**Background**

Many households need to reach ceilings, light fittings and high cupboards, and have little room to store a ladder. We want a folding, single-sided step ladder with six steps: the user climbs the front, and the rear frame only props it up. We expect to sell 20,000 a year. It competes at the low end of the market, so cost matters a great deal.

**Goals**

- The highest step is at least 1.55 m above the floor, and no rise exceeds 320 mm, the first included.
- There is at least 280 mm clear between the side rails at every step, for two shoes.
- A level rest for tools and for bracing the knees, at least 300 x 100 mm, lies 250 mm or more above the highest step.
- One person can open it and lock it open. A 50 N knock on the back must not fold it.
- Each lock releases by hand with 60 N or less.
- It stays shut when carried flat in one hand.

**Constraints**

- Any step carries 1,230 N (a 125 kg user with tools). One and a half times that, under a shoe 90 mm wide at mid-step, leaves no permanent bend.
- The edge of the top rest takes 500 N from a hand.
- Mass is at most 6.5 kg.
- Folded, it fits within 2,400 x 600 x 150 mm. Open, it takes up at most 1.4 m of floor from front to back.
- It is used on smooth, level household floors and stored in sheds and garages, where it may get damp.
- It mates with no other equipment.

The designer's answer:

**What the load does to an A-frame**

The worst places differ from piece to piece. The first step is the longest, so it bends most. A user on the sixth step puts the most load on the rear frame, and one on the fourth bends the front rails most. I assume a slick floor, where the feet do not help to hold the frames together.

**Stance and layout**

1. *Steps.* The first tread is 280 mm up and the others follow at 290 mm, which puts the sixth at 1,729 mm. The top rest is at 2,030 mm, 301 mm higher.

2. *Angles.* The front frame leans 15° from the vertical and the rear frame 17.5°. The feet then cover 1,268 mm of floor, and a user on the sixth step stands well inside them.

3. *Flared rails.* Parallel rails set for the head would stand on a base only 343 mm wide and tip sideways sooner. Parallel rails set for the base would lengthen the steps and add about 0.4 kg. Each rail therefore flares 2.3°, from 343 mm over the front rails at the top to 512 mm at the floor.

4. *Aluminium.* The same front rails and steps in 0.8 mm steel would weigh about 1.6 times as much. That adds about 2.2 kg and takes the ladder to about 8.6 kg, over the limit. I use 6061-T6 extrusions and 5052-H32 sheet.

5. *Rivets.* Welding would soften the aged alloy at the joints, so all joints between metal pieces are riveted.

**A tread that fits inside the rail**

6. *Front rails.* These are channels of 81 x 22 x 1.2 mm with the flanges inward. The tread sets their depth, not the stress: ladder standards ask for treads of 75 to 80 mm, and inside 68 mm rails they would be only 67 mm deep. With the fourth step loaded, each rail sees about 127 N m over 2,810 mm³ at the rivet holes, or 45 MPa. That leaves room for thin walls: at 1.3 mm, the rails and the step skirts would add 0.17 kg and take the ladder to 6.58 kg, over the limit.

7. *Steps.* One ribbed section serves all six lengths. Its two 30 mm skirts slope with the rails and end in thick lips. On the first step, 1,230 N x 463 mm / 4 = 142 N m. Over about 1,400 mm³ that is 100 MPa, or 150 MPa at one and a half times the load, against a yield of 240 MPa. The tread also bends between its skirts under a soft sole: 1,845 N x 78 mm / 8 = 18 N m. Over the 34 mm³ that an even 1.5 mm tread has under the shoe, that would be 530 MPa. The tread is therefore 2.4 mm thick in the middle and thins to 1.7 mm at the skirts, which saves weight and clears the rivets' tails. Its worst place, a third of the way in, sees 16.5 N m over 72 mm³, or 229 MPa.

8. *Step joints.* Two blind rivets, 16 mm apart, pass through each flange at each end. In steel, at about 2,900 N apiece, they resist 2 x 16 mm x 2,900 N = 93 N m of racking. Aluminium ones, at about 1,200 N, would resist only 38 N m.

9. *Top cap.* The plate is 362 x 139 mm and reaches back over the hinges. It is 3 mm thick at the root of this overhang and 1.7 mm at the edges.

**A light prop that still bends**

10. *Rear rails.* With the sixth step loaded, each rear foot carries about 240 N, 332 mm behind the spreader pin. That is 80 N m over 990 mm³, or 80 MPa. The section is a 40 x 22 x 1.6 mm angle with a bulb on its free edge. A second flange would strike the front rail on folding, because the rear rails close outside the front ones.

11. *Bracing.* Four cross members and two diagonals of 1.2 mm strip tie the rear rails together. A folded lip stiffens each.

12. *Hinges.* A bent bracket on each front rail holds a pivot rivet. The rear rail turns on the rivet's 8 mm shoulder.

**Spreaders that lock without a catch**

13. *Links or a strap.* A strap would hold the feet together but go slack at a knock from behind. Two folding links on each side also resist being pushed shut.

14. *Past centre.* The knee goes 2.5 mm below the line of the rail pins. There a lip on the front link lands on the rear link, 80 mm beyond the knee. A push that would close the ladder only presses the lip down harder.

15. *Friction.* Two disc springs press each knee with about 1,060 N, for an estimated 4 N m of friction. Lifting the knee then takes 2 x 4 N m / 0.289 m = 28 N. The same friction holds the folded ladder shut.

**Feet that spread the load**

16. A front rail's end is only about 152 mm² in area. With 576 N on it, it would press the rubber at 3.8 MPa. A moulded-in plate of about 680 mm² lowers that to 0.85 MPa. The foot's rivet clamps the rail's web, not the rubber.

**Making 20,000 a year**

- Rails, steps, cap and front links: extruded, sawn and drilled in jigs. Each needs one constant section. The dies are simple, and nothing is milled.
- Cross members and diagonals: pierced and cropped from strip in one stroke, then the lip is folded. The lip stops short of the rails, with reliefs at its ends.
- Hinge brackets: made in a progressive die and tumbled. They are symmetrical, so one die serves both sides.
- Rear links: pierced and blanked in a compound die. Sole plates: blanked and tumbled.
- Feet: EPDM, compression-moulded round their plates and then drilled. The socket draws along the rail.
- Shoulder rivets: cold-headed steel, zinc-plated. The shoulder's length sets the play or squeeze.
- Bought: 48 steel and 28 aluminium blind rivets of 4.8 x 8 mm, six nylon washers and four disc springs.

**Order of assembly**

1. Seat the six steps in the left front rail, close the right rail over them, and rivet front and back.
2. Fit and rivet the cap, then the hinge brackets.
3. Rivet the rear rails, cross members and diagonals into a frame.
4. Bring the rear frame to the brackets and set the pivot rivets.
5. Stack the discs, rear link, washer and front link on each knee rivet. Put the link rivets out through the rails, add their washers, fit the spreaders and set the rivets.
6. Push on the feet with their plates and rivet them.
7. Check folding, locking and contact of all four feet.

**Check against the brief**

- Highest step and rise: met, 1,729 mm and at most 290 mm.
- Clear width: met, 324 mm between the flanges at the sixth step.
- Top rest: met, 362 x 139 mm, 301 mm above the sixth step.
- Step load: to be tested; the sums pass. Between its skirts the tread sees 229 MPa at one and a half times the load, or 183 MPa with a fifth taken by the tread on either side. The step's lengthwise bending, about 42 MPa there, raises that to about 207 MPa, under the 240 MPa yield. The rear rail may reach about 112 MPa at 1,230 N if it twists.
- 500 N on the rest's edge: to be tested; about 103 MPa at the root.
- Opening and locking by one person: to be tested; pressing each knee down takes about 28 N.
- 50 N knock: to be tested. At the feet it puts about 55 N into each spreader, but on one foot alone up to 109 N into one. As a plain pinned bar, 3 mm thick, the spreader would bow sideways at about 90 N. What the front link's lip adds must be worked out, and the rear link thickened if that is too little.
- Release force: to be tested; about 28 N.
- Staying shut when carried flat: to be tested. It needs an estimated 3 N m of the 4 N m at each knee.
- Mass: met only as drawn, not yet with wall tolerances, about 6.41 kg (rails 2.92, steps 1.90, cap 0.44, rear bracing 0.53, the rest 0.62). Extrusions 2% over their drawn weight would use up the 0.09 kg to spare, and 0.1 mm more on the walls exceeds it. A greatest weight per metre must be agreed with the extruder before the dies are cut, and the first lengths are to be weighed.
- Folded size: met, 2,143 x 536 x 140 mm.
- Floor length: met, 1,268 mm.
- Smooth floors: to be tested. The rear feet may creep about 40 mm on a slick one.
- Damp storage: to be tested; the steel rivets rely on their zinc. The disc springs are only phosphated and would rust, so they need a zinc-flake coat, which may alter the knees' friction.
- Low cost: not costed; dies, parts and assembly are to be priced before release.

Weak spots I accept:
- The first step would bend for good under four times the rated load at mid-span.
- The folded feet meet half a degree before the frames are parallel, so the rails are 111 mm deep at the head but 129 mm at the floor.

design.py (build123d, millimetres) builds the pieces and their assembly, and ends with product, the parts list, where each made piece names the folder of its shop programs. Its other words: bodies: what moves as one, the first standing still; joins: how the copies of a body hold; joints: a tree, each at 0 in the pose drawn; holds_by: the pair that keeps a setting, or hand, or load; lifted: off the floor for this move; stops: copies that meet at the end of a range; loops: pins that close a linkage; springs: their two ends; order: each copy with the way it comes from, and how far; show: about six seconds of the product at work; carries: the load of its use; yearly: how many are made in a year; spec: the ratings, loads, sizes and flows of such a product.

FILE: design.py
"""Seven-foot single-sided step ladder: riveted aluminium extrusions on rubber feet, standing open."""
from collections import namedtuple
from math import acos, asin, atan2, cos, degrees, radians, sin, tan

from build123d import *


ALLOY = "aluminium 6061-T6"
SHEET, WIRE, RUBBER = "aluminium 5052-H32", "cold-heading steel C10C", "rubber EPDM"  # the rubber is 80 Shore A

# Stance; the steps face +x, left and right are the climber's
LEFT, RIGHT = SIDES = -1, 1
HEIGHT = 2030
HALF_WIDTH = 256  # over the front rails, at the floor
LEAN, REAR_LEAN, FLARE = 15, 17.5, 2.3
EDGE_R = 0.4  # least corner of an extrusion die
SEAT_GAP = 0.25  # between a skirt and the rail flange, until the rivets draw it shut

# Rails
RAIL_DEPTH, RAIL_FLANGE = 81, 22
REAR_DEPTH, REAR_FLANGE = 40, 22
RAIL_WALL, REAR_WALL, HEEL_R = 1.2, 1.6, 1.5
BULB_WIDTH, BULB_T = 10, 3.2  # inside the free edge of a rear web, which is pulled hardest when the feet slide
RIVET_LINE = 13  # from the outside of a web to the rivets in its flange

# Steps
STEPS, FIRST_STEP, STEP_PITCH = 6, 280, 300  # the pitch runs along the rails
STEP_SKIRT = 30
TREAD_T, TREAD_MID_T = 1.7, 2.4  # at the skirts, and in the middle, where a shoe bends the tread most
STEP_WALL, STEP_ROOT_R, STEP_LIP, STEP_LIP_T = 1.2, 1.2, 9, 2
STEP_END_GAP = 0.6
STEP_RIVETS = 7.5, 23.5  # below the tread
RIB_PITCH, RIB_WIDTH, RIB_HEIGHT = 6, 2, 0.8

# Cap
CAP_LENGTH, CAP_BACK, CAP_DEPTH = 362, 48, 139  # CAP_BACK overhangs the rear face of the front rails
CAP_EDGE_T, CAP_ROOT_T, CAP_SKIRT_T = 1.7, 3, 2  # the plate thickens toward the root of its overhang
CAP_REAR_SKIRT, CAP_FRONT_SKIRT = 32, 24
CAP_REAR_RIVET = 21  # below the top
CAP_FRONT_RIVET = 15

# Hinges: a bent bracket on each front rail carries the rear rail on the shoulder of a pivot rivet
HINGE_HEIGHT, HINGE_BACK = 1962, 13  # HINGE_BACK lies behind the front rails
REAR_PINS = 17  # from the back of the rear rails to hinge and spreader pins
REAR_HEAD = 31  # rear rail above the hinge
HINGE_GAP = 2.4  # from bracket to rear web; the frame floats on the shoulders and stops at the rivet heads
BRACKET_T, BRACKET_BEND_R = 2.5, 2.5
BRACKET_LENGTH, BRACKET_BASE, BRACKET_CORNER_R, BRACKET_RIVETS = 50, 22, 3, 32
BRACKET_LEG, BRACKET_NOSE, BRACKET_NOSE_R = 24, 16, 8

# Rear bracing; places are measured up the rear frame from the floor
STRIP_WIDTH = 40
STRIP_T, STRIP_LIP, STRIP_BEND_R, STRIP_CORNER_R = 1.2, 14, 2, 2  # the upper edge is folded inward as a lip
LIP_BACK, HEAD_LIP_BACK = 24, 32  # from the ends, to clear the rear rails, and at the head the front ones too
RELIEF_WIDTH, RELIEF_DEPTH, RELIEF_R = 2.5, 4.5, 1
CROSS_MEMBERS, CROSS_RIVETS = (270, 875, 1803), 20  # a fourth lies flush with the rail heads
DIAGONALS = (330, 822), (965, 1695)  # where their middles cross the rivet lines of the right and the left rail
DIAGONAL_GAP = 4  # from the outside of the web to a diagonal's end, which goes in past the bulb

# Spreaders
SPREADER_HEIGHT, FRONT_PIN = 1065, 40  # FRONT_PIN lies forward of the front rail's back
LINK_WIDTH, LINK_LIP, LINK_OVERRUN = 20, 9, 80  # the lip runs on past the knee and stops it
LINK_T, LINK_LIP_T = 3, 2
PAST_CENTRE = 2.5  # the locked knee lies so far under the line of the rail pins
FLARE_GAP = 0.35  # pins lie parallel to the hinge, so a washer meets a flared web at its rim
FOLD = 32  # the rear frame swings until its feet meet the front ones

# Feet
FOOT_WALL, FOOT_CORNER_R, FRONT_FOOT, REAR_FOOT, FOOT_RIVET_HEIGHT = 4, 2, 24, 40, 18  # the collars are measured at the heel
SOLE, PLATE_T, PLATE_RIM, PLATE_R = 7, 1.2, 2, 0.8  # the rail ends SOLE above the floor, on a moulded-in plate that spreads its load
PLATE_PIN = 3  # three pins of the mould hold the plate up
GROOVE_PITCH, GROOVE_WIDTH, GROOVE_DEPTH = 7, 3, 1.5  # across the sole
MOUTH, MOUTH_DEPTH, FOOT_WINDOW = 0.8, 3, 10  # the mouth leads the rail in; the window lets the rivet's tail set on the web

# Bought: dome-head blind rivets 4.8 x 8 (steel ISO 15979 in the steps, else aluminium ISO 15977), nylon washers, disc springs DIN 2093 A18
BLIND_D, BLIND_HEAD, BLIND_RIM, BLIND_CROWN, BLIND_BULB, BLIND_MANDREL = 4.8, 10.1, 0.7, 2, 7, 2.95
BLIND_HOLE, STEP_HOLE = 5, 4.9
Washer = namedtuple("Washer", "bore d t")
LINK_WASHER, THIN_WASHER, KNEE_WASHER = Washer(8.4, 16, 1.6), Washer(8.4, 16, 1), Washer(10.5, 20, 2)
DISC, DISC_FREE, DISC_SQUEEZE = Washer(9.2, 18, 1), 1.4, 0.25  # two opposed discs press each knee with 1060 N, for 4 N m of friction
DISC_HEIGHT, DISC_LAND = DISC_FREE - DISC_SQUEEZE, 0.5  # its round edges are drawn as lands

# Shoulder rivets: the hollow tail is rolled over in one piece (grip); the shoulder (d, length) carries the other and sets its play or squeeze
Rivet = namedtuple("Rivet", "head crown d length grip")
PIN_D, PIN_PLAY, RIVET_R = 8, 0.2, 0.3
TAIL_D, TAIL_HOLE, TAIL_BORE, ROLL_D, ROLL_T = 5, 5.1, 3.5, 7.5, 1
PIVOT_RIVET, LINK_RIVET = Rivet(14, 2, PIN_D, 5, BRACKET_T), Rivet(14, 2, PIN_D, 4, LINK_T)
KNEE_RIVET = Rivet(DISC.d, 2.5, 9, KNEE_WASHER.t + LINK_T + 2 * DISC_HEIGHT, LINK_T)
FRONT_FOOT_RIVET, REAR_FOOT_RIVET = (Rivet(12, 2, PIN_D, FOOT_WALL, web) for web in (RAIL_WALL, REAR_WALL))  # they clamp the web, not the rubber

STOCK, HOLE_DEPTH = 2300, 9  # longer than any profile, deeper than any hole in one has to go

SLOPE, SLANT, TAPER = tan(radians(LEAN)), 1 / cos(radians(LEAN)), tan(radians(FLARE))
FLIP = Rot(180, 0, 0)


def along(lean, x, height):
    """How far up a leaning frame a point lies, x in front of the frame's back and at a height over the floor."""
    return (height + x * sin(radians(lean))) / cos(radians(lean))


class Frame:
    """A leaning pair of rails: x runs forward from their back, z up between them from the floor."""

    def __init__(self, lean, hinge_x, half_width):
        self.lean, self.half_width, self.hinge = lean, half_width, along(lean, hinge_x, HINGE_HEIGHT)
        self.place = Pos(0, 0, HINGE_HEIGHT) * Rot(0, lean, 0) * Pos(-hinge_x, 0, -self.hinge)

    def half(self, z):
        return self.half_width - z * TAPER

    def point(self, x, y, z):
        return (self.place * Pos(x, y, z)).position

    def rail(self, side):
        return self.place * Pos(0, side * self.half_width, 0) * Rot(side * FLARE, 0, 0)

    def web(self, side, inset):
        """A plane parallel to a rail's web, facing inward."""
        return self.rail(side) * Pos(0, -side * inset, 0) * Rot(side * 90, 0, 0)

    def seat(self, side, x, z, y=None):
        """Where the head of a rivet through a flange bears, facing out."""
        return self.place * Pos(x, side * (y or self.half(z) - RIVET_LINE), z) * Rot(0, 90 if x > 0 else -90, 0)


# Each spreader stacks outward from the front web: washer, front link, knee washer, rear link.
# That sets the width of the rear frame, whose webs pass outside the front ones.
FRONT = Frame(-LEAN, -HINGE_BACK, HALF_WIDTH)
FRONT_PIN_Z, REAR_PIN_Z = along(-LEAN, FRONT_PIN, SPREADER_HEIGHT), along(REAR_LEAN, REAR_PINS, SPREADER_HEIGHT)
FRONT_LINK_Y = FRONT.half(FRONT_PIN_Z) + FLARE_GAP + LINK_WASHER.t
REAR_LINK_Y = FRONT_LINK_Y + LINK_T + KNEE_WASHER.t
REAR = Frame(REAR_LEAN, REAR_PINS, REAR_LINK_Y - THIN_WASHER.t - FLARE_GAP + REAR_PIN_Z * TAPER)
BRACKET_Y = REAR.half(REAR.hinge) - REAR_WALL - HINGE_GAP
HINGE, PIN_A, PIN_B = Vector(0, 0, HINGE_HEIGHT), FRONT.point(FRONT_PIN, 0, FRONT_PIN_Z), REAR.point(REAR_PINS, 0, REAR_PIN_Z)
KNEE = (PIN_A + PIN_B) / 2 + (PIN_A - PIN_B).normalized().rotate(Axis.Y, 90) * PAST_CENTRE
LINK = (KNEE - PIN_A).length
LOCK = 2 * asin(PAST_CENTRE / LINK)
LIP_UNDER = LINK_WIDTH / 2 / cos(LOCK) + LINK_OVERRUN * tan(LOCK)  # the lip's tip lands on the rear link
TREADS = [FIRST_STEP + n * STEP_PITCH / SLANT for n in range(STEPS)]
CROSS_Z = [*CROSS_MEMBERS, REAR.hinge + REAR_HEAD - STRIP_WIDTH / 2]


# Rivet seats
def step_seats(n, side, x):
    skirt = RAIL_WALL if x == 0 else x - RAIL_WALL
    return [FRONT.seat(side, x, along(-LEAN, skirt, TREADS[n]) - drop) for drop in STEP_RIVETS]


def cap_seats(side):
    out = SEAT_GAP + CAP_SKIRT_T
    return [FRONT.seat(side, x, along(-LEAN, x, HEIGHT - drop)) for x, drop in ((-out, CAP_REAR_RIVET), (RAIL_DEPTH + out, CAP_FRONT_RIVET))]


def bracket_seats(side):
    return [FRONT.seat(side, -BRACKET_T, FRONT.hinge + k * BRACKET_RIVETS / 2, BRACKET_Y - RIVET_LINE) for k in SIDES]


def cross_seats(n, side):
    return [REAR.seat(side, -STRIP_T, CROSS_Z[n] + k * CROSS_RIVETS / 2) for k in SIDES]


def diagonal_seat(n, side):
    return REAR.seat(side, 0, DIAGONALS[n][side == LEFT])


def brace_seats(side):
    return [seat for n in range(len(CROSS_Z)) for seat in cross_seats(n, side)] + [diagonal_seat(n, side) for n in range(len(DIAGONALS))]


def foot_seat(frame, depth, side):
    """In the rail's own coordinates."""
    return Pos(depth / 2, side * FOOT_WALL, along(frame.lean, depth / 2, FOOT_RIVET_HEIGHT)) * Rot(-side * 90, 0, 0)


def pin_seat(point, y, side):
    """Parallel to the hinge, y from the ladder's middle, facing out."""
    return Pos(point.X, side * y, point.Z) * Rot(-side * 90, 0, 0)


def hinge_pin(side):
    return pin_seat(HINGE, BRACKET_Y + PIVOT_RIVET.length, side)


def link_pin(point, y, side):
    """From inside the rail into a link whose inner face lies at y."""
    return pin_seat(point, y - LINK_RIVET.length, side) * FLIP


def front_pin(side):
    return link_pin(PIN_A, FRONT_LINK_Y, side)


def rear_pin(side):
    return link_pin(PIN_B, REAR_LINK_Y, side)


def knee_pin(side):
    return pin_seat(KNEE, FRONT_LINK_Y + LINK_T + KNEE_RIVET.length, side)


# Sections of the extrusion dies, as corners (x, y, radius)
def channel(side, grow=0, heel=HEEL_R, tip=EDGE_R):
    """Front rail; grown all round, it is the outline of its foot."""
    x0, x1, y0, y1, t = -grow, RAIL_DEPTH + grow, grow, -RAIL_FLANGE - grow, RAIL_WALL + 2 * grow
    return [(x, side * y, r) for x, y, r in [(x0, y0, heel), (x1, y0, heel), (x1, y1, tip), (x1 - t, y1, tip), (x1 - t, y0 - t, tip),
                                             (x0 + t, y0 - t, tip), (x0 + t, y1, tip), (x0, y1, tip)]]


def angle(side, grow=0, heel=HEEL_R, tip=EDGE_R):
    """Rear rail; grown all round, it is the outline of its foot."""
    x0, x1, y0, y1, t = -grow, REAR_DEPTH + grow, grow, -REAR_FLANGE - grow, REAR_WALL + 2 * grow
    bulb, neck = -BULB_T - grow, REAR_DEPTH - BULB_WIDTH - grow
    return [(x, side * y, r) for x, y, r in [(x0, y0, heel), (x1, y0, tip), (x1, bulb, tip), (neck, bulb, tip), (neck - BULB_T + REAR_WALL, y0 - t, tip),
                                             (x0 + t, y0 - t, tip), (x0 + t, y1, tip), (x0, y1, tip)]]


def ribs(x0, x1):
    """Grip ribs on a level face from x0 to x1."""
    count = int((x1 - x0) // RIB_PITCH)
    middles = [(x0 + x1) / 2 + (k - (count - 1) / 2) * RIB_PITCH for k in range(count)]
    return [c for x in middles for c in ((x - RIB_WIDTH / 2, 0, 0), (x, RIB_HEIGHT, EDGE_R), (x + RIB_WIDTH / 2, 0, 0))]


def raked(corners):
    """Leans skirts as the rails lean, under a tread that stays level."""
    return [(x - y * SLOPE, y, r) for x, y, r in corners]


def step_section():
    x0, x1 = (RAIL_WALL + SEAT_GAP) * SLANT, (RAIL_DEPTH - RAIL_WALL - SEAT_GAP) * SLANT
    skirt = [(0, 0, HEEL_R), (0, -STEP_SKIRT, HEEL_R), (STEP_LIP, -STEP_SKIRT, EDGE_R), (STEP_LIP, STEP_LIP_T - STEP_SKIRT, EDGE_R),
             (STEP_WALL * SLANT, STEP_LIP_T - STEP_SKIRT, EDGE_R), (STEP_WALL * SLANT, -TREAD_T, STEP_ROOT_R)]
    middle = ((x0 + x1) / 2, -TREAD_MID_T, 0)
    return ribs(x0, x1) + raked([(x1 - x, y, r) for x, y, r in skirt] + [middle] + [(x0 + x, y, r) for x, y, r in skirt[::-1]])


def cap_seat():
    """The tapered underside between the skirts, where the cap lies on the rails: its rear and its front corner."""
    return [(-SEAT_GAP * SLANT, -CAP_ROOT_T, 0), ((RAIL_DEPTH + SEAT_GAP) * SLANT, -CAP_EDGE_T, 0)]


def cap_section():
    def skirt(x, y, way, drop):
        outer = x + way * CAP_SKIRT_T * SLANT
        return [(outer, y, EDGE_R), (outer, -drop, EDGE_R), (x, -drop, EDGE_R), (x, y, 0)]

    x0, x1, (rear, front) = -CAP_BACK, CAP_DEPTH - CAP_BACK, cap_seat()
    skirts = skirt(*front[:2], 1, CAP_FRONT_SKIRT) + skirt(*rear[:2], -1, CAP_REAR_SKIRT)[::-1]
    return [(x0, -CAP_EDGE_T, EDGE_R), (x0, 0, EDGE_R), *ribs(x0, x1), (x1, 0, EDGE_R), (x1, -CAP_EDGE_T, EDGE_R), *raked(skirts)]


def link_section(side):
    low, top = -LINK_WIDTH / 2, LIP_UNDER + LINK_LIP_T
    return [(-side * x, y, EDGE_R) for x, y in [(0, low), (LINK_T, low), (LINK_T, LIP_UNDER), (LINK_LIP, LIP_UNDER), (LINK_LIP, top), (0, top)]]


# Cut list: each profile runs along its own z, between two saw cuts that face into it
class Profile:
    def __init__(self, section, place, ends, holes):
        self.section, self.place = section, place
        self.ends = [Plane(place.inverse() * end) for end in ends]
        self.holes = [(place.inverse() * seat, d) for d, seats in holes.items() for seat in seats]


def front_rail(side):
    place = FRONT.rail(side)
    rear, front = ((level(HEIGHT) * Pos(x, y)).position for x, y, _ in raked(cap_seat()))
    head = Location(Plane(rear, z_dir=Vector(0, 1, 0).cross(front - rear)))
    return Profile(channel(side), place, [Pos(0, 0, SOLE), head], {
        STEP_HOLE: [seat for x in (0, RAIL_DEPTH) for n in range(STEPS) for seat in step_seats(n, side, x)],
        BLIND_HOLE: [*cap_seats(side), *bracket_seats(side)],
        TAIL_HOLE: [place * foot_seat(FRONT, RAIL_DEPTH, side)],
        PIN_D + PIN_PLAY: [front_pin(side)]})


def rear_rail(side):
    place = REAR.rail(side)
    return Profile(angle(side), place, [Pos(0, 0, SOLE), REAR.place * Pos(0, 0, REAR.hinge + REAR_HEAD) * FLIP], {
        BLIND_HOLE: brace_seats(side),
        TAIL_HOLE: [place * foot_seat(REAR, REAR_DEPTH, side)],
        PIN_D + PIN_PLAY: [hinge_pin(side), rear_pin(side)]})


def level(height):
    """Across the back of the front frame, with x forward and y upright."""
    return Pos(FRONT.point(0, 0, height * SLANT)) * Rot(90, 0, 0)


def step(n):
    return Profile(step_section(), level(TREADS[n]), [FRONT.web(side, RAIL_WALL + STEP_END_GAP) for side in SIDES],
                   {STEP_HOLE: [seat for x in (0, RAIL_DEPTH) for side in SIDES for seat in step_seats(n, side, x)]})


def cap():
    ends = [pin_seat(HINGE, CAP_LENGTH / 2, side) * FLIP for side in SIDES]
    return Profile(cap_section(), level(HEIGHT), ends, {BLIND_HOLE: cap_seats(LEFT) + cap_seats(RIGHT)})


def front_link(side):
    place = Location(Plane(PIN_A + (0, side * FRONT_LINK_Y, 0), x_dir=(0, -1, 0), z_dir=KNEE - PIN_A))
    return Profile(link_section(side), place, [place * Pos(0, 0, -LINK_WIDTH / 2), place * Pos(0, 0, LINK + LINK_OVERRUN) * FLIP],
                   {TAIL_HOLE: [pin_seat(point, FRONT_LINK_Y + LINK_T, side) for point in (PIN_A, KNEE)]})


# Braces: each strip lies on its own z = 0 and runs along x; its ends follow the rear webs, its lip stands up at +y
class Brace:
    def __init__(self, origin, run, inset, seats, back=LIP_BACK):
        self.place = REAR.place * Location(Plane(origin, x_dir=run, z_dir=(1, 0, 0)))
        self.cuts = [Plane(self.place.inverse() * REAR.web(side, inset)) for side in SIDES]
        self.holes = [tuple((self.place.inverse() * seat).position)[:2] for seat in seats]
        self.lip = [self.end(side, STRIP_WIDTH / 2) - side * back for side in SIDES]

    def end(self, side, y):
        cut = self.cuts[side == RIGHT]
        return cut.origin.X + (cut.origin - Vector(cut.origin.X, y)).dot(cut.z_dir) / cut.z_dir.X

    def corners(self, side):
        """One end, from the lower edge to the root of the lip."""
        edge, lip = STRIP_WIDTH / 2, self.lip[side == RIGHT]
        slot, floor = lip + side * RELIEF_WIDTH, edge - RELIEF_DEPTH
        return [(self.end(side, -edge), -edge, STRIP_CORNER_R), (self.end(side, edge), edge, STRIP_CORNER_R),
                (slot, edge, RELIEF_R), (slot, floor, RELIEF_R), (lip, floor, RELIEF_R)]


def cross_member(n):
    return Brace((-STRIP_T, 0, CROSS_Z[n]), (0, 1, 0), 0, cross_seats(n, LEFT) + cross_seats(n, RIGHT), LIP_BACK if n < len(CROSS_MEMBERS) else HEAD_LIP_BACK)


def diagonal(n):
    low, high = (Vector(REAR_WALL, side * (REAR.half(z) - RIVET_LINE), z) for side, z in zip((RIGHT, LEFT), DIAGONALS[n]))
    return Brace((low + high) / 2, low - high, DIAGONAL_GAP, [diagonal_seat(n, side) for side in SIDES])


# Pieces
def rounded(corners):
    """The face within corners (x, y, radius)."""
    with BuildSketch() as outline:
        Polygon(*[corner[:2] for corner in corners], align=None)
        for radius in sorted({r for _, _, r in corners} - {0}):
            spots = [Vector(x, y) for x, y, r in corners if r == radius]
            fillet([v for v in outline.vertices() if any((Vector(v) - spot).length < 0.001 for spot in spots)], radius)
    return outline.sketch


def sawn(profile):
    """Extruded, sawn at both ends and drilled."""
    with BuildPart() as bar:
        with BuildSketch():
            add(rounded(profile.section))
        extrude(amount=STOCK, both=True)
        for end in profile.ends:
            split(bisect_by=end)
        for d in sorted({d for _, d in profile.holes}):
            with Locations(*[seat for seat, size in profile.holes if size == d]):
                Hole(d / 2, HOLE_DEPTH)
    return bar.part


def make_front_rail(side):
    return sawn(front_rail(side))


def make_rear_rail(side):
    return sawn(rear_rail(side))


def make_step(n):
    return sawn(step(n))


def make_cap():
    return sawn(cap())


def make_front_link(side):
    return sawn(front_link(side))


def make_brace(brace):
    bend, (x0, x1) = STRIP_BEND_R + STRIP_T, brace.lip
    root = STRIP_WIDTH / 2 - bend
    with BuildPart() as strip:
        with BuildSketch():
            add(rounded([*brace.corners(RIGHT), (x1, root, 0), (x0, root, 0), *brace.corners(LEFT)[::-1]]))
            with Locations(*brace.holes):
                Circle(BLIND_HOLE / 2, mode=Mode.SUBTRACT)
        extrude(amount=STRIP_T)
        with BuildSketch(Plane.XZ.offset(-root)), Locations((x0, 0)):
            Rectangle(x1 - x0, STRIP_T, align=Align.MIN)
        revolve(axis=Axis((0, root, bend), (1, 0, 0)), revolution_arc=90)
        with BuildSketch(Plane.XZ.offset(-STRIP_WIDTH / 2)):
            add(rounded([(x0, bend, 0), (x1, bend, 0), (x1, STRIP_LIP, STRIP_CORNER_R), (x0, STRIP_LIP, STRIP_CORNER_R)]))
        extrude(amount=STRIP_T)
    return strip.part


def make_rear_link():
    with BuildPart() as link:
        with BuildSketch():
            SlotCenterToCenter(LINK, LINK_WIDTH)
            for x, d in (-LINK / 2, TAIL_HOLE), (LINK / 2, KNEE_RIVET.d + PIN_PLAY):
                with Locations((x, 0)):
                    Circle(d / 2, mode=Mode.SUBTRACT)
        extrude(amount=LINK_T)
    return link.part

def make_hinge_bracket():
    """The base lies on z = 0, the leg stands up from x = 0; one shape serves both sides."""
    bend, end = BRACKET_BEND_R + BRACKET_T, BRACKET_LENGTH / 2
    with BuildPart() as bracket:
        with BuildSketch():
            add(rounded([(-bend, -end, 0), (-bend, end, 0), (-BRACKET_BASE, end, BRACKET_CORNER_R), (-BRACKET_BASE, -end, BRACKET_CORNER_R)]))
            with Locations((-RIVET_LINE, 0)), GridLocations(0, BRACKET_RIVETS, 1, 2):
                Circle(BLIND_HOLE / 2, mode=Mode.SUBTRACT)
        extrude(amount=BRACKET_T)
        with BuildSketch(Plane.YZ.offset(-bend)):
            Rectangle(BRACKET_LENGTH, BRACKET_T, align=(Align.CENTER, Align.MIN))
        revolve(axis=Axis((-bend, 0, bend), (0, -1, 0)), revolution_arc=90)
        with BuildSketch(Plane.YZ):
            add(rounded([(-end, bend, 0), (end, bend, 0), (BRACKET_NOSE / 2, BRACKET_LEG, BRACKET_NOSE_R), (-BRACKET_NOSE / 2, BRACKET_LEG, BRACKET_NOSE_R)]))
            with Locations((0, HINGE_BACK)):
                Circle(TAIL_HOLE / 2, mode=Mode.SUBTRACT)
        extrude(amount=-BRACKET_T)
    return bracket.part


# Feet, in the coordinates of their rails; pins: the places under the sole plate where the mould holds it
Foot = namedtuple("Foot", "frame section depth collar pins")
FRONT_SHOE = Foot(FRONT, channel, RAIL_DEPTH, FRONT_FOOT, [(0, RAIL_FLANGE), (RAIL_DEPTH / 2, 0), (RAIL_DEPTH, RAIL_FLANGE)])
REAR_SHOE = Foot(REAR, angle, REAR_DEPTH, REAR_FOOT, [(0, REAR_FLANGE), (0, 0), (REAR_DEPTH, 0)])

def ground(foot, side, height=0):
    """A level plane with its origin on the rail's heel and x along the web."""
    rise = Plane(foot.frame.rail(side).inverse()).z_dir
    return Plane((0, 0, height / rise.Z), x_dir=Vector(0, 1, 0).cross(rise), z_dir=rise)


def plate_corners(foot):
    return [(x / cos(radians(foot.frame.lean)), y, r) for x, y, r in foot.section(RIGHT, PLATE_RIM, PLATE_R, PLATE_R)]


def make_sole_plate(foot):
    with BuildPart() as plate:
        with BuildSketch():
            add(rounded(plate_corners(foot)))
        extrude(amount=PLATE_T / 2, both=True)
    return plate.part


def plate_place(foot, side):
    """The left plate is the right one turned over."""
    return Location(ground(foot, side, SOLE - PLATE_T / 2)) * (FLIP if side == LEFT else Pos())


def socket(foot, side):
    """The end of a rail as it stands in its foot, and the mouth that leads it in."""
    with BuildPart() as slot:
        for z, grow in (-foot.collar, 0), (foot.collar - MOUTH_DEPTH, 0), (foot.collar, MOUTH):
            with BuildSketch(Plane.XY.offset(z)):
                add(rounded(foot.section(side, grow)))
        loft(ruled=True)
        split(bisect_by=ground(foot, side, SOLE))
    return slot.part


def moulding(foot, side):
    """A rubber sleeve over a rail's end, with a level, grooved sole."""
    with BuildPart() as pins:
        with BuildSketch(), Locations(*[(x, -side * y) for x, y in foot.pins]):
            Circle(PLATE_PIN / 2)
        extrude(amount=foot.collar, both=True)
        split(bisect_by=ground(foot, side, SOLE - PLATE_T), keep=Keep.BOTTOM)
    with BuildPart() as shoe:
        with BuildSketch(Plane.XY.offset(foot.collar)):
            add(rounded(foot.section(side, FOOT_WALL, FOOT_CORNER_R, FOOT_CORNER_R)))
        extrude(amount=-3 * foot.collar)
        split(bisect_by=ground(foot, side))
        with BuildSketch(Location(ground(foot, side)) * Pos(foot.depth / 2, 0) * Rot(90, 0, 0)):
            with GridLocations(GROOVE_PITCH, 0, foot.depth // GROOVE_PITCH, 1):
                Polygon((-GROOVE_WIDTH / 2, 0), (GROOVE_WIDTH / 2, 0), (0, GROOVE_DEPTH), align=None)
        extrude(amount=foot.depth, both=True, mode=Mode.SUBTRACT)
        for room in socket(foot, side), plate_place(foot, side) * make_sole_plate(foot), pins.part:
            add(room, mode=Mode.SUBTRACT)
    return shoe.part


def foot_holes(foot, side):
    """Seat, size and depth: for the rivet's shoulder through the outer wall, for its tail through the inner one."""
    seat, across, slot = foot_seat(foot.frame, foot.depth, side), 2 * FOOT_WALL + BULB_T, FOOT_WALL + RAIL_WALL / 2
    return [(seat, PIN_D, slot), (seat * Pos(0, 0, -across) * FLIP, FOOT_WINDOW, across - slot)]


def make_foot(foot, side):
    with BuildPart() as shoe:
        add(moulding(foot, side))
        for seat, d, depth in foot_holes(foot, side):
            with BuildSketch(seat):
                Circle(d / 2)
            extrude(amount=-depth, mode=Mode.SUBTRACT)
    return shoe.part


def make_blind_rivet(grip):
    # As set; the stub of the steel mandrel is drawn in one with the body
    bore, r, rim, tail = BLIND_MANDREL / 2, BLIND_D / 2, BLIND_HEAD / 2, -grip - BLIND_D
    tip = tail - 0.4 * BLIND_D
    with BuildPart() as rivet:
        with BuildSketch(Plane.XZ):
            with BuildLine():
                Polyline((rim, BLIND_RIM), (rim, 0), (r, 0), (r, -grip), (BLIND_BULB / 2, -grip), (BLIND_BULB / 2, -grip - r), (r, tail), (bore, tip), (0, tip),
                         (0, BLIND_RIM), (bore, BLIND_RIM), (bore, BLIND_CROWN))
                RadiusArc((bore, BLIND_CROWN), (rim, BLIND_RIM), rim)
            make_face()
        revolve(axis=Axis.Z)
    return rivet.part


def rivet_section(rivet, stub=0):
    """Half a shoulder rivet, with its tail rolled over; or as headed, with a stub that stands so far through the work."""
    head, shoulder, tail, bore, roll, seat = rivet.head / 2, rivet.d / 2, TAIL_D / 2, TAIL_BORE / 2, ROLL_D / 2, -rivet.length - rivet.grip
    end = [(tail, seat - stub, 0), (bore, seat - stub, 0)] if stub else [
        (tail, seat, 0), (roll, seat, 0), (roll, seat - ROLL_T, ROLL_T - RIVET_R), (bore, seat - ROLL_T, ROLL_T - RIVET_R)]
    return [(0, rivet.crown, 0), (head, rivet.crown, rivet.crown - 2 * RIVET_R), (head, 0, 0), (shoulder, 0, RIVET_R), (shoulder, -rivet.length, 0),
            (tail, -rivet.length, 0), *end, (bore, seat, 0), (0, seat + ROLL_T, 0)]


def make_shoulder_rivet(rivet, stub=0):
    with BuildPart() as pin:
        with BuildSketch(Plane.XZ):
            add(rounded(rivet_section(rivet, stub)))
        revolve(axis=Axis.Z)
    return pin.part


def make_washer(washer):
    with BuildPart() as ring:
        with BuildSketch():
            Circle(washer.d / 2)
            Circle(washer.bore / 2, mode=Mode.SUBTRACT)
        extrude(amount=washer.t)
    return ring.part


def make_disc_spring():
    """As it sits, pressed down from its free height; the outer edge bears on z = 0."""
    outer, inner = DISC.d / 2, DISC.bore / 2
    with BuildPart() as disc:
        with BuildSketch(Plane.XZ):
            Polygon((outer - DISC_LAND, 0), (outer, 0), (outer, DISC.t), (inner + DISC_LAND, DISC_HEIGHT), (inner, DISC_HEIGHT), (inner, DISC_HEIGHT - DISC.t), align=None)
        revolve(axis=Axis.Z)
    return disc.part


def bracket_place(side):
    return FRONT.place * Location(Plane((0, side * BRACKET_Y, FRONT.hinge), x_dir=(0, side, 0), z_dir=(-1, 0, 0)))


def rear_link_place(side):
    return Location(Plane((KNEE + PIN_B) / 2 + (0, side * REAR_LINK_Y, 0), x_dir=KNEE - PIN_B, z_dir=(0, side, 0)))


# Blind rivets: grip, seats
RIVETS = {
    "Step": (RAIL_WALL + SEAT_GAP + STEP_WALL, [seat for x in (0, RAIL_DEPTH) for n in range(STEPS) for side in SIDES for seat in step_seats(n, side, x)]),
    "Cap": (RAIL_WALL + SEAT_GAP + CAP_SKIRT_T, cap_seats(LEFT) + cap_seats(RIGHT)),
    "Bracket": (RAIL_WALL + BRACKET_T, bracket_seats(LEFT) + bracket_seats(RIGHT)),
    "Brace": (REAR_WALL + STRIP_T, brace_seats(LEFT) + brace_seats(RIGHT)),
}


def riveted(name):
    grip, seats = RIVETS[name]
    rivet = make_blind_rivet(grip)
    return [seat * rivet for seat in seats]


if __name__ == "__main__":
    bracket, rear_link = make_hinge_bracket(), make_rear_link()
    front_plate, rear_plate = make_sole_plate(FRONT_SHOE), make_sole_plate(REAR_SHOE)
    pivot_rivet, link_rivet, knee_rivet, front_foot_rivet, rear_foot_rivet = (
        make_shoulder_rivet(rivet) for rivet in (PIVOT_RIVET, LINK_RIVET, KNEE_RIVET, FRONT_FOOT_RIVET, REAR_FOOT_RIVET))
    link_washer, thin_washer, knee_washer = (make_washer(washer) for washer in (LINK_WASHER, THIN_WASHER, KNEE_WASHER))
    disc = make_disc_spring()
    assembly = Compound(children=[
        FRONT.rail(LEFT) * make_front_rail(LEFT),  # Left front rail-1
        FRONT.rail(RIGHT) * make_front_rail(RIGHT),  # Right front rail-1
        step(0).place * make_step(0),  # First step-1
        step(1).place * make_step(1),  # Second step-1
        step(2).place * make_step(2),  # Third step-1
        step(3).place * make_step(3),  # Fourth step-1
        step(4).place * make_step(4),  # Fifth step-1
        step(5).place * make_step(5),  # Sixth step-1
        cap().place * make_cap(),  # Top cap-1
        *[bracket_place(side) * bracket for side in SIDES],  # Hinge bracket
        REAR.rail(LEFT) * make_rear_rail(LEFT),  # Left rear rail-1
        REAR.rail(RIGHT) * make_rear_rail(RIGHT),  # Right rear rail-1
        cross_member(0).place * make_brace(cross_member(0)),  # Bottom cross member-1
        cross_member(1).place * make_brace(cross_member(1)),  # Middle cross member-1
        cross_member(2).place * make_brace(cross_member(2)),  # Upper cross member-1
        cross_member(3).place * make_brace(cross_member(3)),  # Head cross member-1
        diagonal(0).place * make_brace(diagonal(0)),  # Short diagonal-1
        diagonal(1).place * make_brace(diagonal(1)),  # Long diagonal-1
        front_link(LEFT).place * make_front_link(LEFT),  # Left front link-1
        front_link(RIGHT).place * make_front_link(RIGHT),  # Right front link-1
        *[rear_link_place(side) * rear_link for side in SIDES],  # Rear link
        FRONT.rail(LEFT) * make_foot(FRONT_SHOE, LEFT),  # Left front foot-1
        FRONT.rail(RIGHT) * make_foot(FRONT_SHOE, RIGHT),  # Right front foot-1
        REAR.rail(LEFT) * make_foot(REAR_SHOE, LEFT),  # Left rear foot-1
        REAR.rail(RIGHT) * make_foot(REAR_SHOE, RIGHT),  # Right rear foot-1
        *[FRONT.rail(side) * plate_place(FRONT_SHOE, side) * front_plate for side in SIDES],  # Front sole plate
        *[REAR.rail(side) * plate_place(REAR_SHOE, side) * rear_plate for side in SIDES],  # Rear sole plate
        *riveted("Step"),  # Step rivet
        *riveted("Cap"),  # Cap rivet
        *riveted("Bracket"),  # Bracket rivet
        *riveted("Brace"),  # Brace rivet
        *[FRONT.rail(side) * foot_seat(FRONT, RAIL_DEPTH, side) * front_foot_rivet for side in SIDES],  # Front foot rivet
        *[REAR.rail(side) * foot_seat(REAR, REAR_DEPTH, side) * rear_foot_rivet for side in SIDES],  # Rear foot rivet
        *[hinge_pin(side) * pivot_rivet for side in SIDES],  # Pivot rivet
        *[pin(side) * link_rivet for pin in (front_pin, rear_pin) for side in SIDES],  # Link rivet
        *[knee_pin(side) * knee_rivet for side in SIDES],  # Knee rivet
        *[pin_seat(PIN_B, REAR_LINK_Y - THIN_WASHER.t, side) * thin_washer for side in SIDES],  # Thin washer
        *[pin_seat(PIN_A, FRONT_LINK_Y - LINK_WASHER.t, side) * link_washer for side in SIDES],  # Link washer
        *[pin_seat(KNEE, FRONT_LINK_Y + LINK_T, side) * knee_washer for side in SIDES],  # Knee washer
        *[knee_pin(side) * place * disc for place in (Pos(0, 0, -2 * DISC_HEIGHT), FLIP) for side in SIDES],  # Disc spring
    ])


def copies(name, first, last, every=1):
    return [f"{name}-{n}" for n in range(first, last + 1, every)]


def ones(*names):
    return [f"{name}-1" for name in names]


def put(names, way, travel):
    return {"put": names, "from": list(way), "travel": travel}


def made(names, material, finish, **more):
    return {name: {"folder": name.lower().replace(" ", "_"), "material": material, "finish": finish, **more} for name in names}


def rivets(names, unit, metal, grams):
    return {f"{name} rivet": {"bought": unit, "material": metal, "finish": metal, "grams": grams, "set": True} for name in names}


def link_swing():
    """How far the front link and the knee have turned when the ladder is shut."""
    span = HINGE + (PIN_B - HINGE).rotate(Axis.Y, -FOLD) - PIN_A
    spread = degrees(acos(span.length / 2 / LINK))
    return degrees(atan2(span.Z, -span.X) + LOCK / 2) + spread, 2 * spread + degrees(LOCK)


LINK_SWING, KNEE_SWING = link_swing()
STEP_NAMES = [f"{n} step" for n in ("First", "Second", "Third", "Fourth", "Fifth", "Sixth")]
CROSS_NAMES = [f"{n} cross member" for n in ("Bottom", "Middle", "Upper", "Head")]
DIAGONAL_NAMES = ["Short diagonal", "Long diagonal"]
HANDS = {LEFT: "Left", RIGHT: "Right"}
FRONT_X, REAR_X = Plane(FRONT.place).x_dir, Plane(REAR.place).x_dir
OUT = {side: (0, side, 0) for side in SIDES}


def feet_steps(frame, name):
    """Each foot is moulded round its plate, pushed up its rail and riveted."""
    return [move for k, side in enumerate(SIDES, 1) for move in (
        {"group": f"{name} foot {k}", "steps": [{"put": [f"{name.title()} sole plate-{k}"]}, put(ones(f"{HANDS[side]} {name} foot"), (0, 0, -1), 60)]},
        put([f"@{name} foot {k}"], -Plane(frame.rail(side)).z_dir, 60),
        put(copies(f"{name.title()} foot rivet", k, k), Plane(frame.rail(side)).y_dir * side, 20))]


def spreader_steps(k, side):
    """The knee is stacked on its rivet; the other two stand out through the rails and take their washers, then the spreader."""
    knee = [f"Disc spring-{k + 2}", f"Disc spring-{k}", f"Rear link-{k}", f"Knee washer-{k}", f"{HANDS[side]} front link-1"]
    return [{"group": f"spreader {k}", "steps": [{"put": [f"Knee rivet-{k}"]}, *(put([name], OUT[-side], 20) for name in knee)]},
            put(copies("Link rivet", k, 4, 2), OUT[-side], 30), put([f"Link washer-{k}", f"Thin washer-{k}"], OUT[side], 20), put([f"@spreader {k}"], OUT[side], 40)]


product = {
    "name": "Seven-foot aluminium step ladder",
    "yearly": 20000,
    "pieces": {
        **made([f"{hand} {name}" for name in ("front rail", "rear rail", "front link") for hand in HANDS.values()], ALLOY, "aluminium"),
        **made([*STEP_NAMES, "Top cap"], ALLOY, "aluminium"),
        **made([*CROSS_NAMES, *DIAGONAL_NAMES, "Hinge bracket", "Rear link", "Front sole plate", "Rear sole plate"], SHEET, "aluminium"),
        **made([f"{hand} {name} foot" for name in ("front", "rear") for hand in HANDS.values()], RUBBER, "black rubber"),
        **made([f"{name} rivet" for name in ("Pivot", "Link", "Knee", "Front foot", "Rear foot")], WIRE, "zinc steel", set=True),
        **rivets(["Step"], "ISO 15979 steel blind rivet 4.8 x 8, dome, zinc steel, grip 2 to 4", "zinc steel", 2.05),
        **rivets(["Cap", "Bracket", "Brace"], "ISO 15977 dome-head blind rivet 4.8 x 8", "aluminium", 1.1),
        **{f"{name} washer": {"bought": f"plastic washer {size}, nylon", "material": "pa66", "finish": "white nylon", "grams": grams}
           for name, size, grams in (("Thin", "M8, 8.4 x 16 x 1, thin", 0.17), ("Link", "M8, 8.4 x 16 x 1.6", 0.27), ("Knee", "M10, 10.5 x 20 x 2", 0.52))},
        "Disc spring": {"bought": "disc spring DIN 2093 A, 18 x 9.2 x 1, 1250 N", "material": "spring steel 51CrV4", "finish": "phosphated, dark grey", "grams": 1.5},
    },
    "bodies": {
        "front frame": ones("Left front rail", "Right front rail"),
        "rear frame": [*ones("Left rear rail", "Right rear rail", "Left rear foot", "Right rear foot", *CROSS_NAMES, *DIAGONAL_NAMES),
                       *copies("Brace rivet", 1, 20), *copies("Rear foot rivet", 1, 2), *copies("Rear sole plate", 1, 2)],
        **{f"front link {k}": [f"{hand} front link-1", f"Link rivet-{k}", f"Link washer-{k}", f"Knee rivet-{k}", f"Knee washer-{k}", *copies("Disc spring", k, 4, 2)]
           for k, hand in enumerate(HANDS.values(), 1)},
        **{f"rear link {k}": [f"Rear link-{k}", f"Link rivet-{k + 2}", f"Thin washer-{k}"] for k in (1, 2)},
    },
    "joins": [join for k, hand in enumerate(HANDS.values(), 1) for join in (
        [f"Pivot rivet-{k}", f"Hinge bracket-{k}", "stake"], [f"Knee rivet-{k}", f"{hand} front link-1", "stake"],
        [f"Link rivet-{k}", f"{hand} front link-1", "stake"], [f"Link rivet-{k + 2}", f"Rear link-{k}", "stake"],
        [f"Front foot rivet-{k}", f"{hand} front rail-1", "stake"], [f"Rear foot rivet-{k}", f"{hand} rear rail-1", "stake"],
        [f"{hand} front foot-1", f"Front sole plate-{k}", "overmould"], [f"{hand} rear foot-1", f"Rear sole plate-{k}", "overmould"])],
    "joints": [
        *(joint for k in (1, 2) for joint in (
            {"name": f"spreader {k}", "type": "hinge", "on": "front frame", "moves": f"front link {k}", "at": PIN_A, "axis": [0, 1, 0], "range": [0, LINK_SWING], "lifted": True},
            {"name": f"knee {k}", "type": "hinge", "on": f"front link {k}", "moves": f"rear link {k}", "at": KNEE, "axis": [0, -1, 0], "range": [0, KNEE_SWING], "lifted": True,
             "holds_by": [f"Disc spring-{k}", f"Rear link-{k}"]})),
        {"name": "fold", "type": "hinge", "on": "front frame", "moves": "rear frame", "at": HINGE, "axis": [0, -1, 0], "range": [0, FOLD], "lifted": True},
    ],
    "loops": [{"between": [f"rear link {k}", "rear frame"], "at": PIN_B, "axis": [0, 1, 0]} for k in (1, 2)],
    "stops": [stop for k, hand in enumerate(HANDS.values(), 1) for stop in (
        {"joint": f"knee {k}", "at": 0, "between": [f"{hand} front link-1", f"Rear link-{k}"]},
        {"joint": f"knee {k}", "at": KNEE_SWING, "between": ones(f"{hand} rear foot", f"{hand} front foot")})],
    "springs": [{"copy": f"Disc spring-{k}", "from": [f"rear link {k}", pin_seat(KNEE, REAR_LINK_Y + LINK_T, side).position],
                 "to": [f"front link {k}", pin_seat(KNEE, REAR_LINK_Y + LINK_T + DISC_HEIGHT, side).position]} for k, side in enumerate(SIDES, 1)],
    "order": [
        {"put": ones("Left front rail")}, put(ones(*STEP_NAMES), OUT[RIGHT], 40), put(ones("Right front rail"), OUT[RIGHT], 40),
        put(copies("Step rivet", 1, 24), -FRONT_X, 20), put(copies("Step rivet", 25, 48), FRONT_X, 20),
        put(ones("Top cap"), Plane(FRONT.place).z_dir, 50), put(copies("Cap rivet", 1, 4, 2), -FRONT_X, 20), put(copies("Cap rivet", 2, 4, 2), FRONT_X, 20),
        put(copies("Hinge bracket", 1, 2), -FRONT_X, 30), put(copies("Bracket rivet", 1, 4), -FRONT_X, 20),
        {"group": "rear frame", "steps": [
            {"put": ones("Left rear rail")}, put(ones(*CROSS_NAMES), -REAR_X, 20), put(ones("Right rear rail"), REAR_X, 50),
            put(ones(*DIAGONAL_NAMES), REAR_X, 50), put(copies("Brace rivet", 1, 20), -REAR_X, 20)]},
        put(["@rear frame"], -REAR_X, 100), put(["Pivot rivet-1"], OUT[LEFT], 20), put(["Pivot rivet-2"], OUT[RIGHT], 20),
        *spreader_steps(1, LEFT), *spreader_steps(2, RIGHT), *feet_steps(FRONT, "front"), *feet_steps(REAR, "rear"),
    ],
    "show": [{"move": {"knee 1": angle, "knee 2": angle}, "seconds": 3} for angle in (KNEE_SWING, 0)],
    "carries": [{"on": ["Sixth step-1"], "newtons": 1230}],
    "spec": {"size": [None, 525, None], "grams": 6410,
             "loads": [{"on": name, "newtons": 1230, "way": [0, 0, -1]} for name in ones("First step", "Third step")]},
}
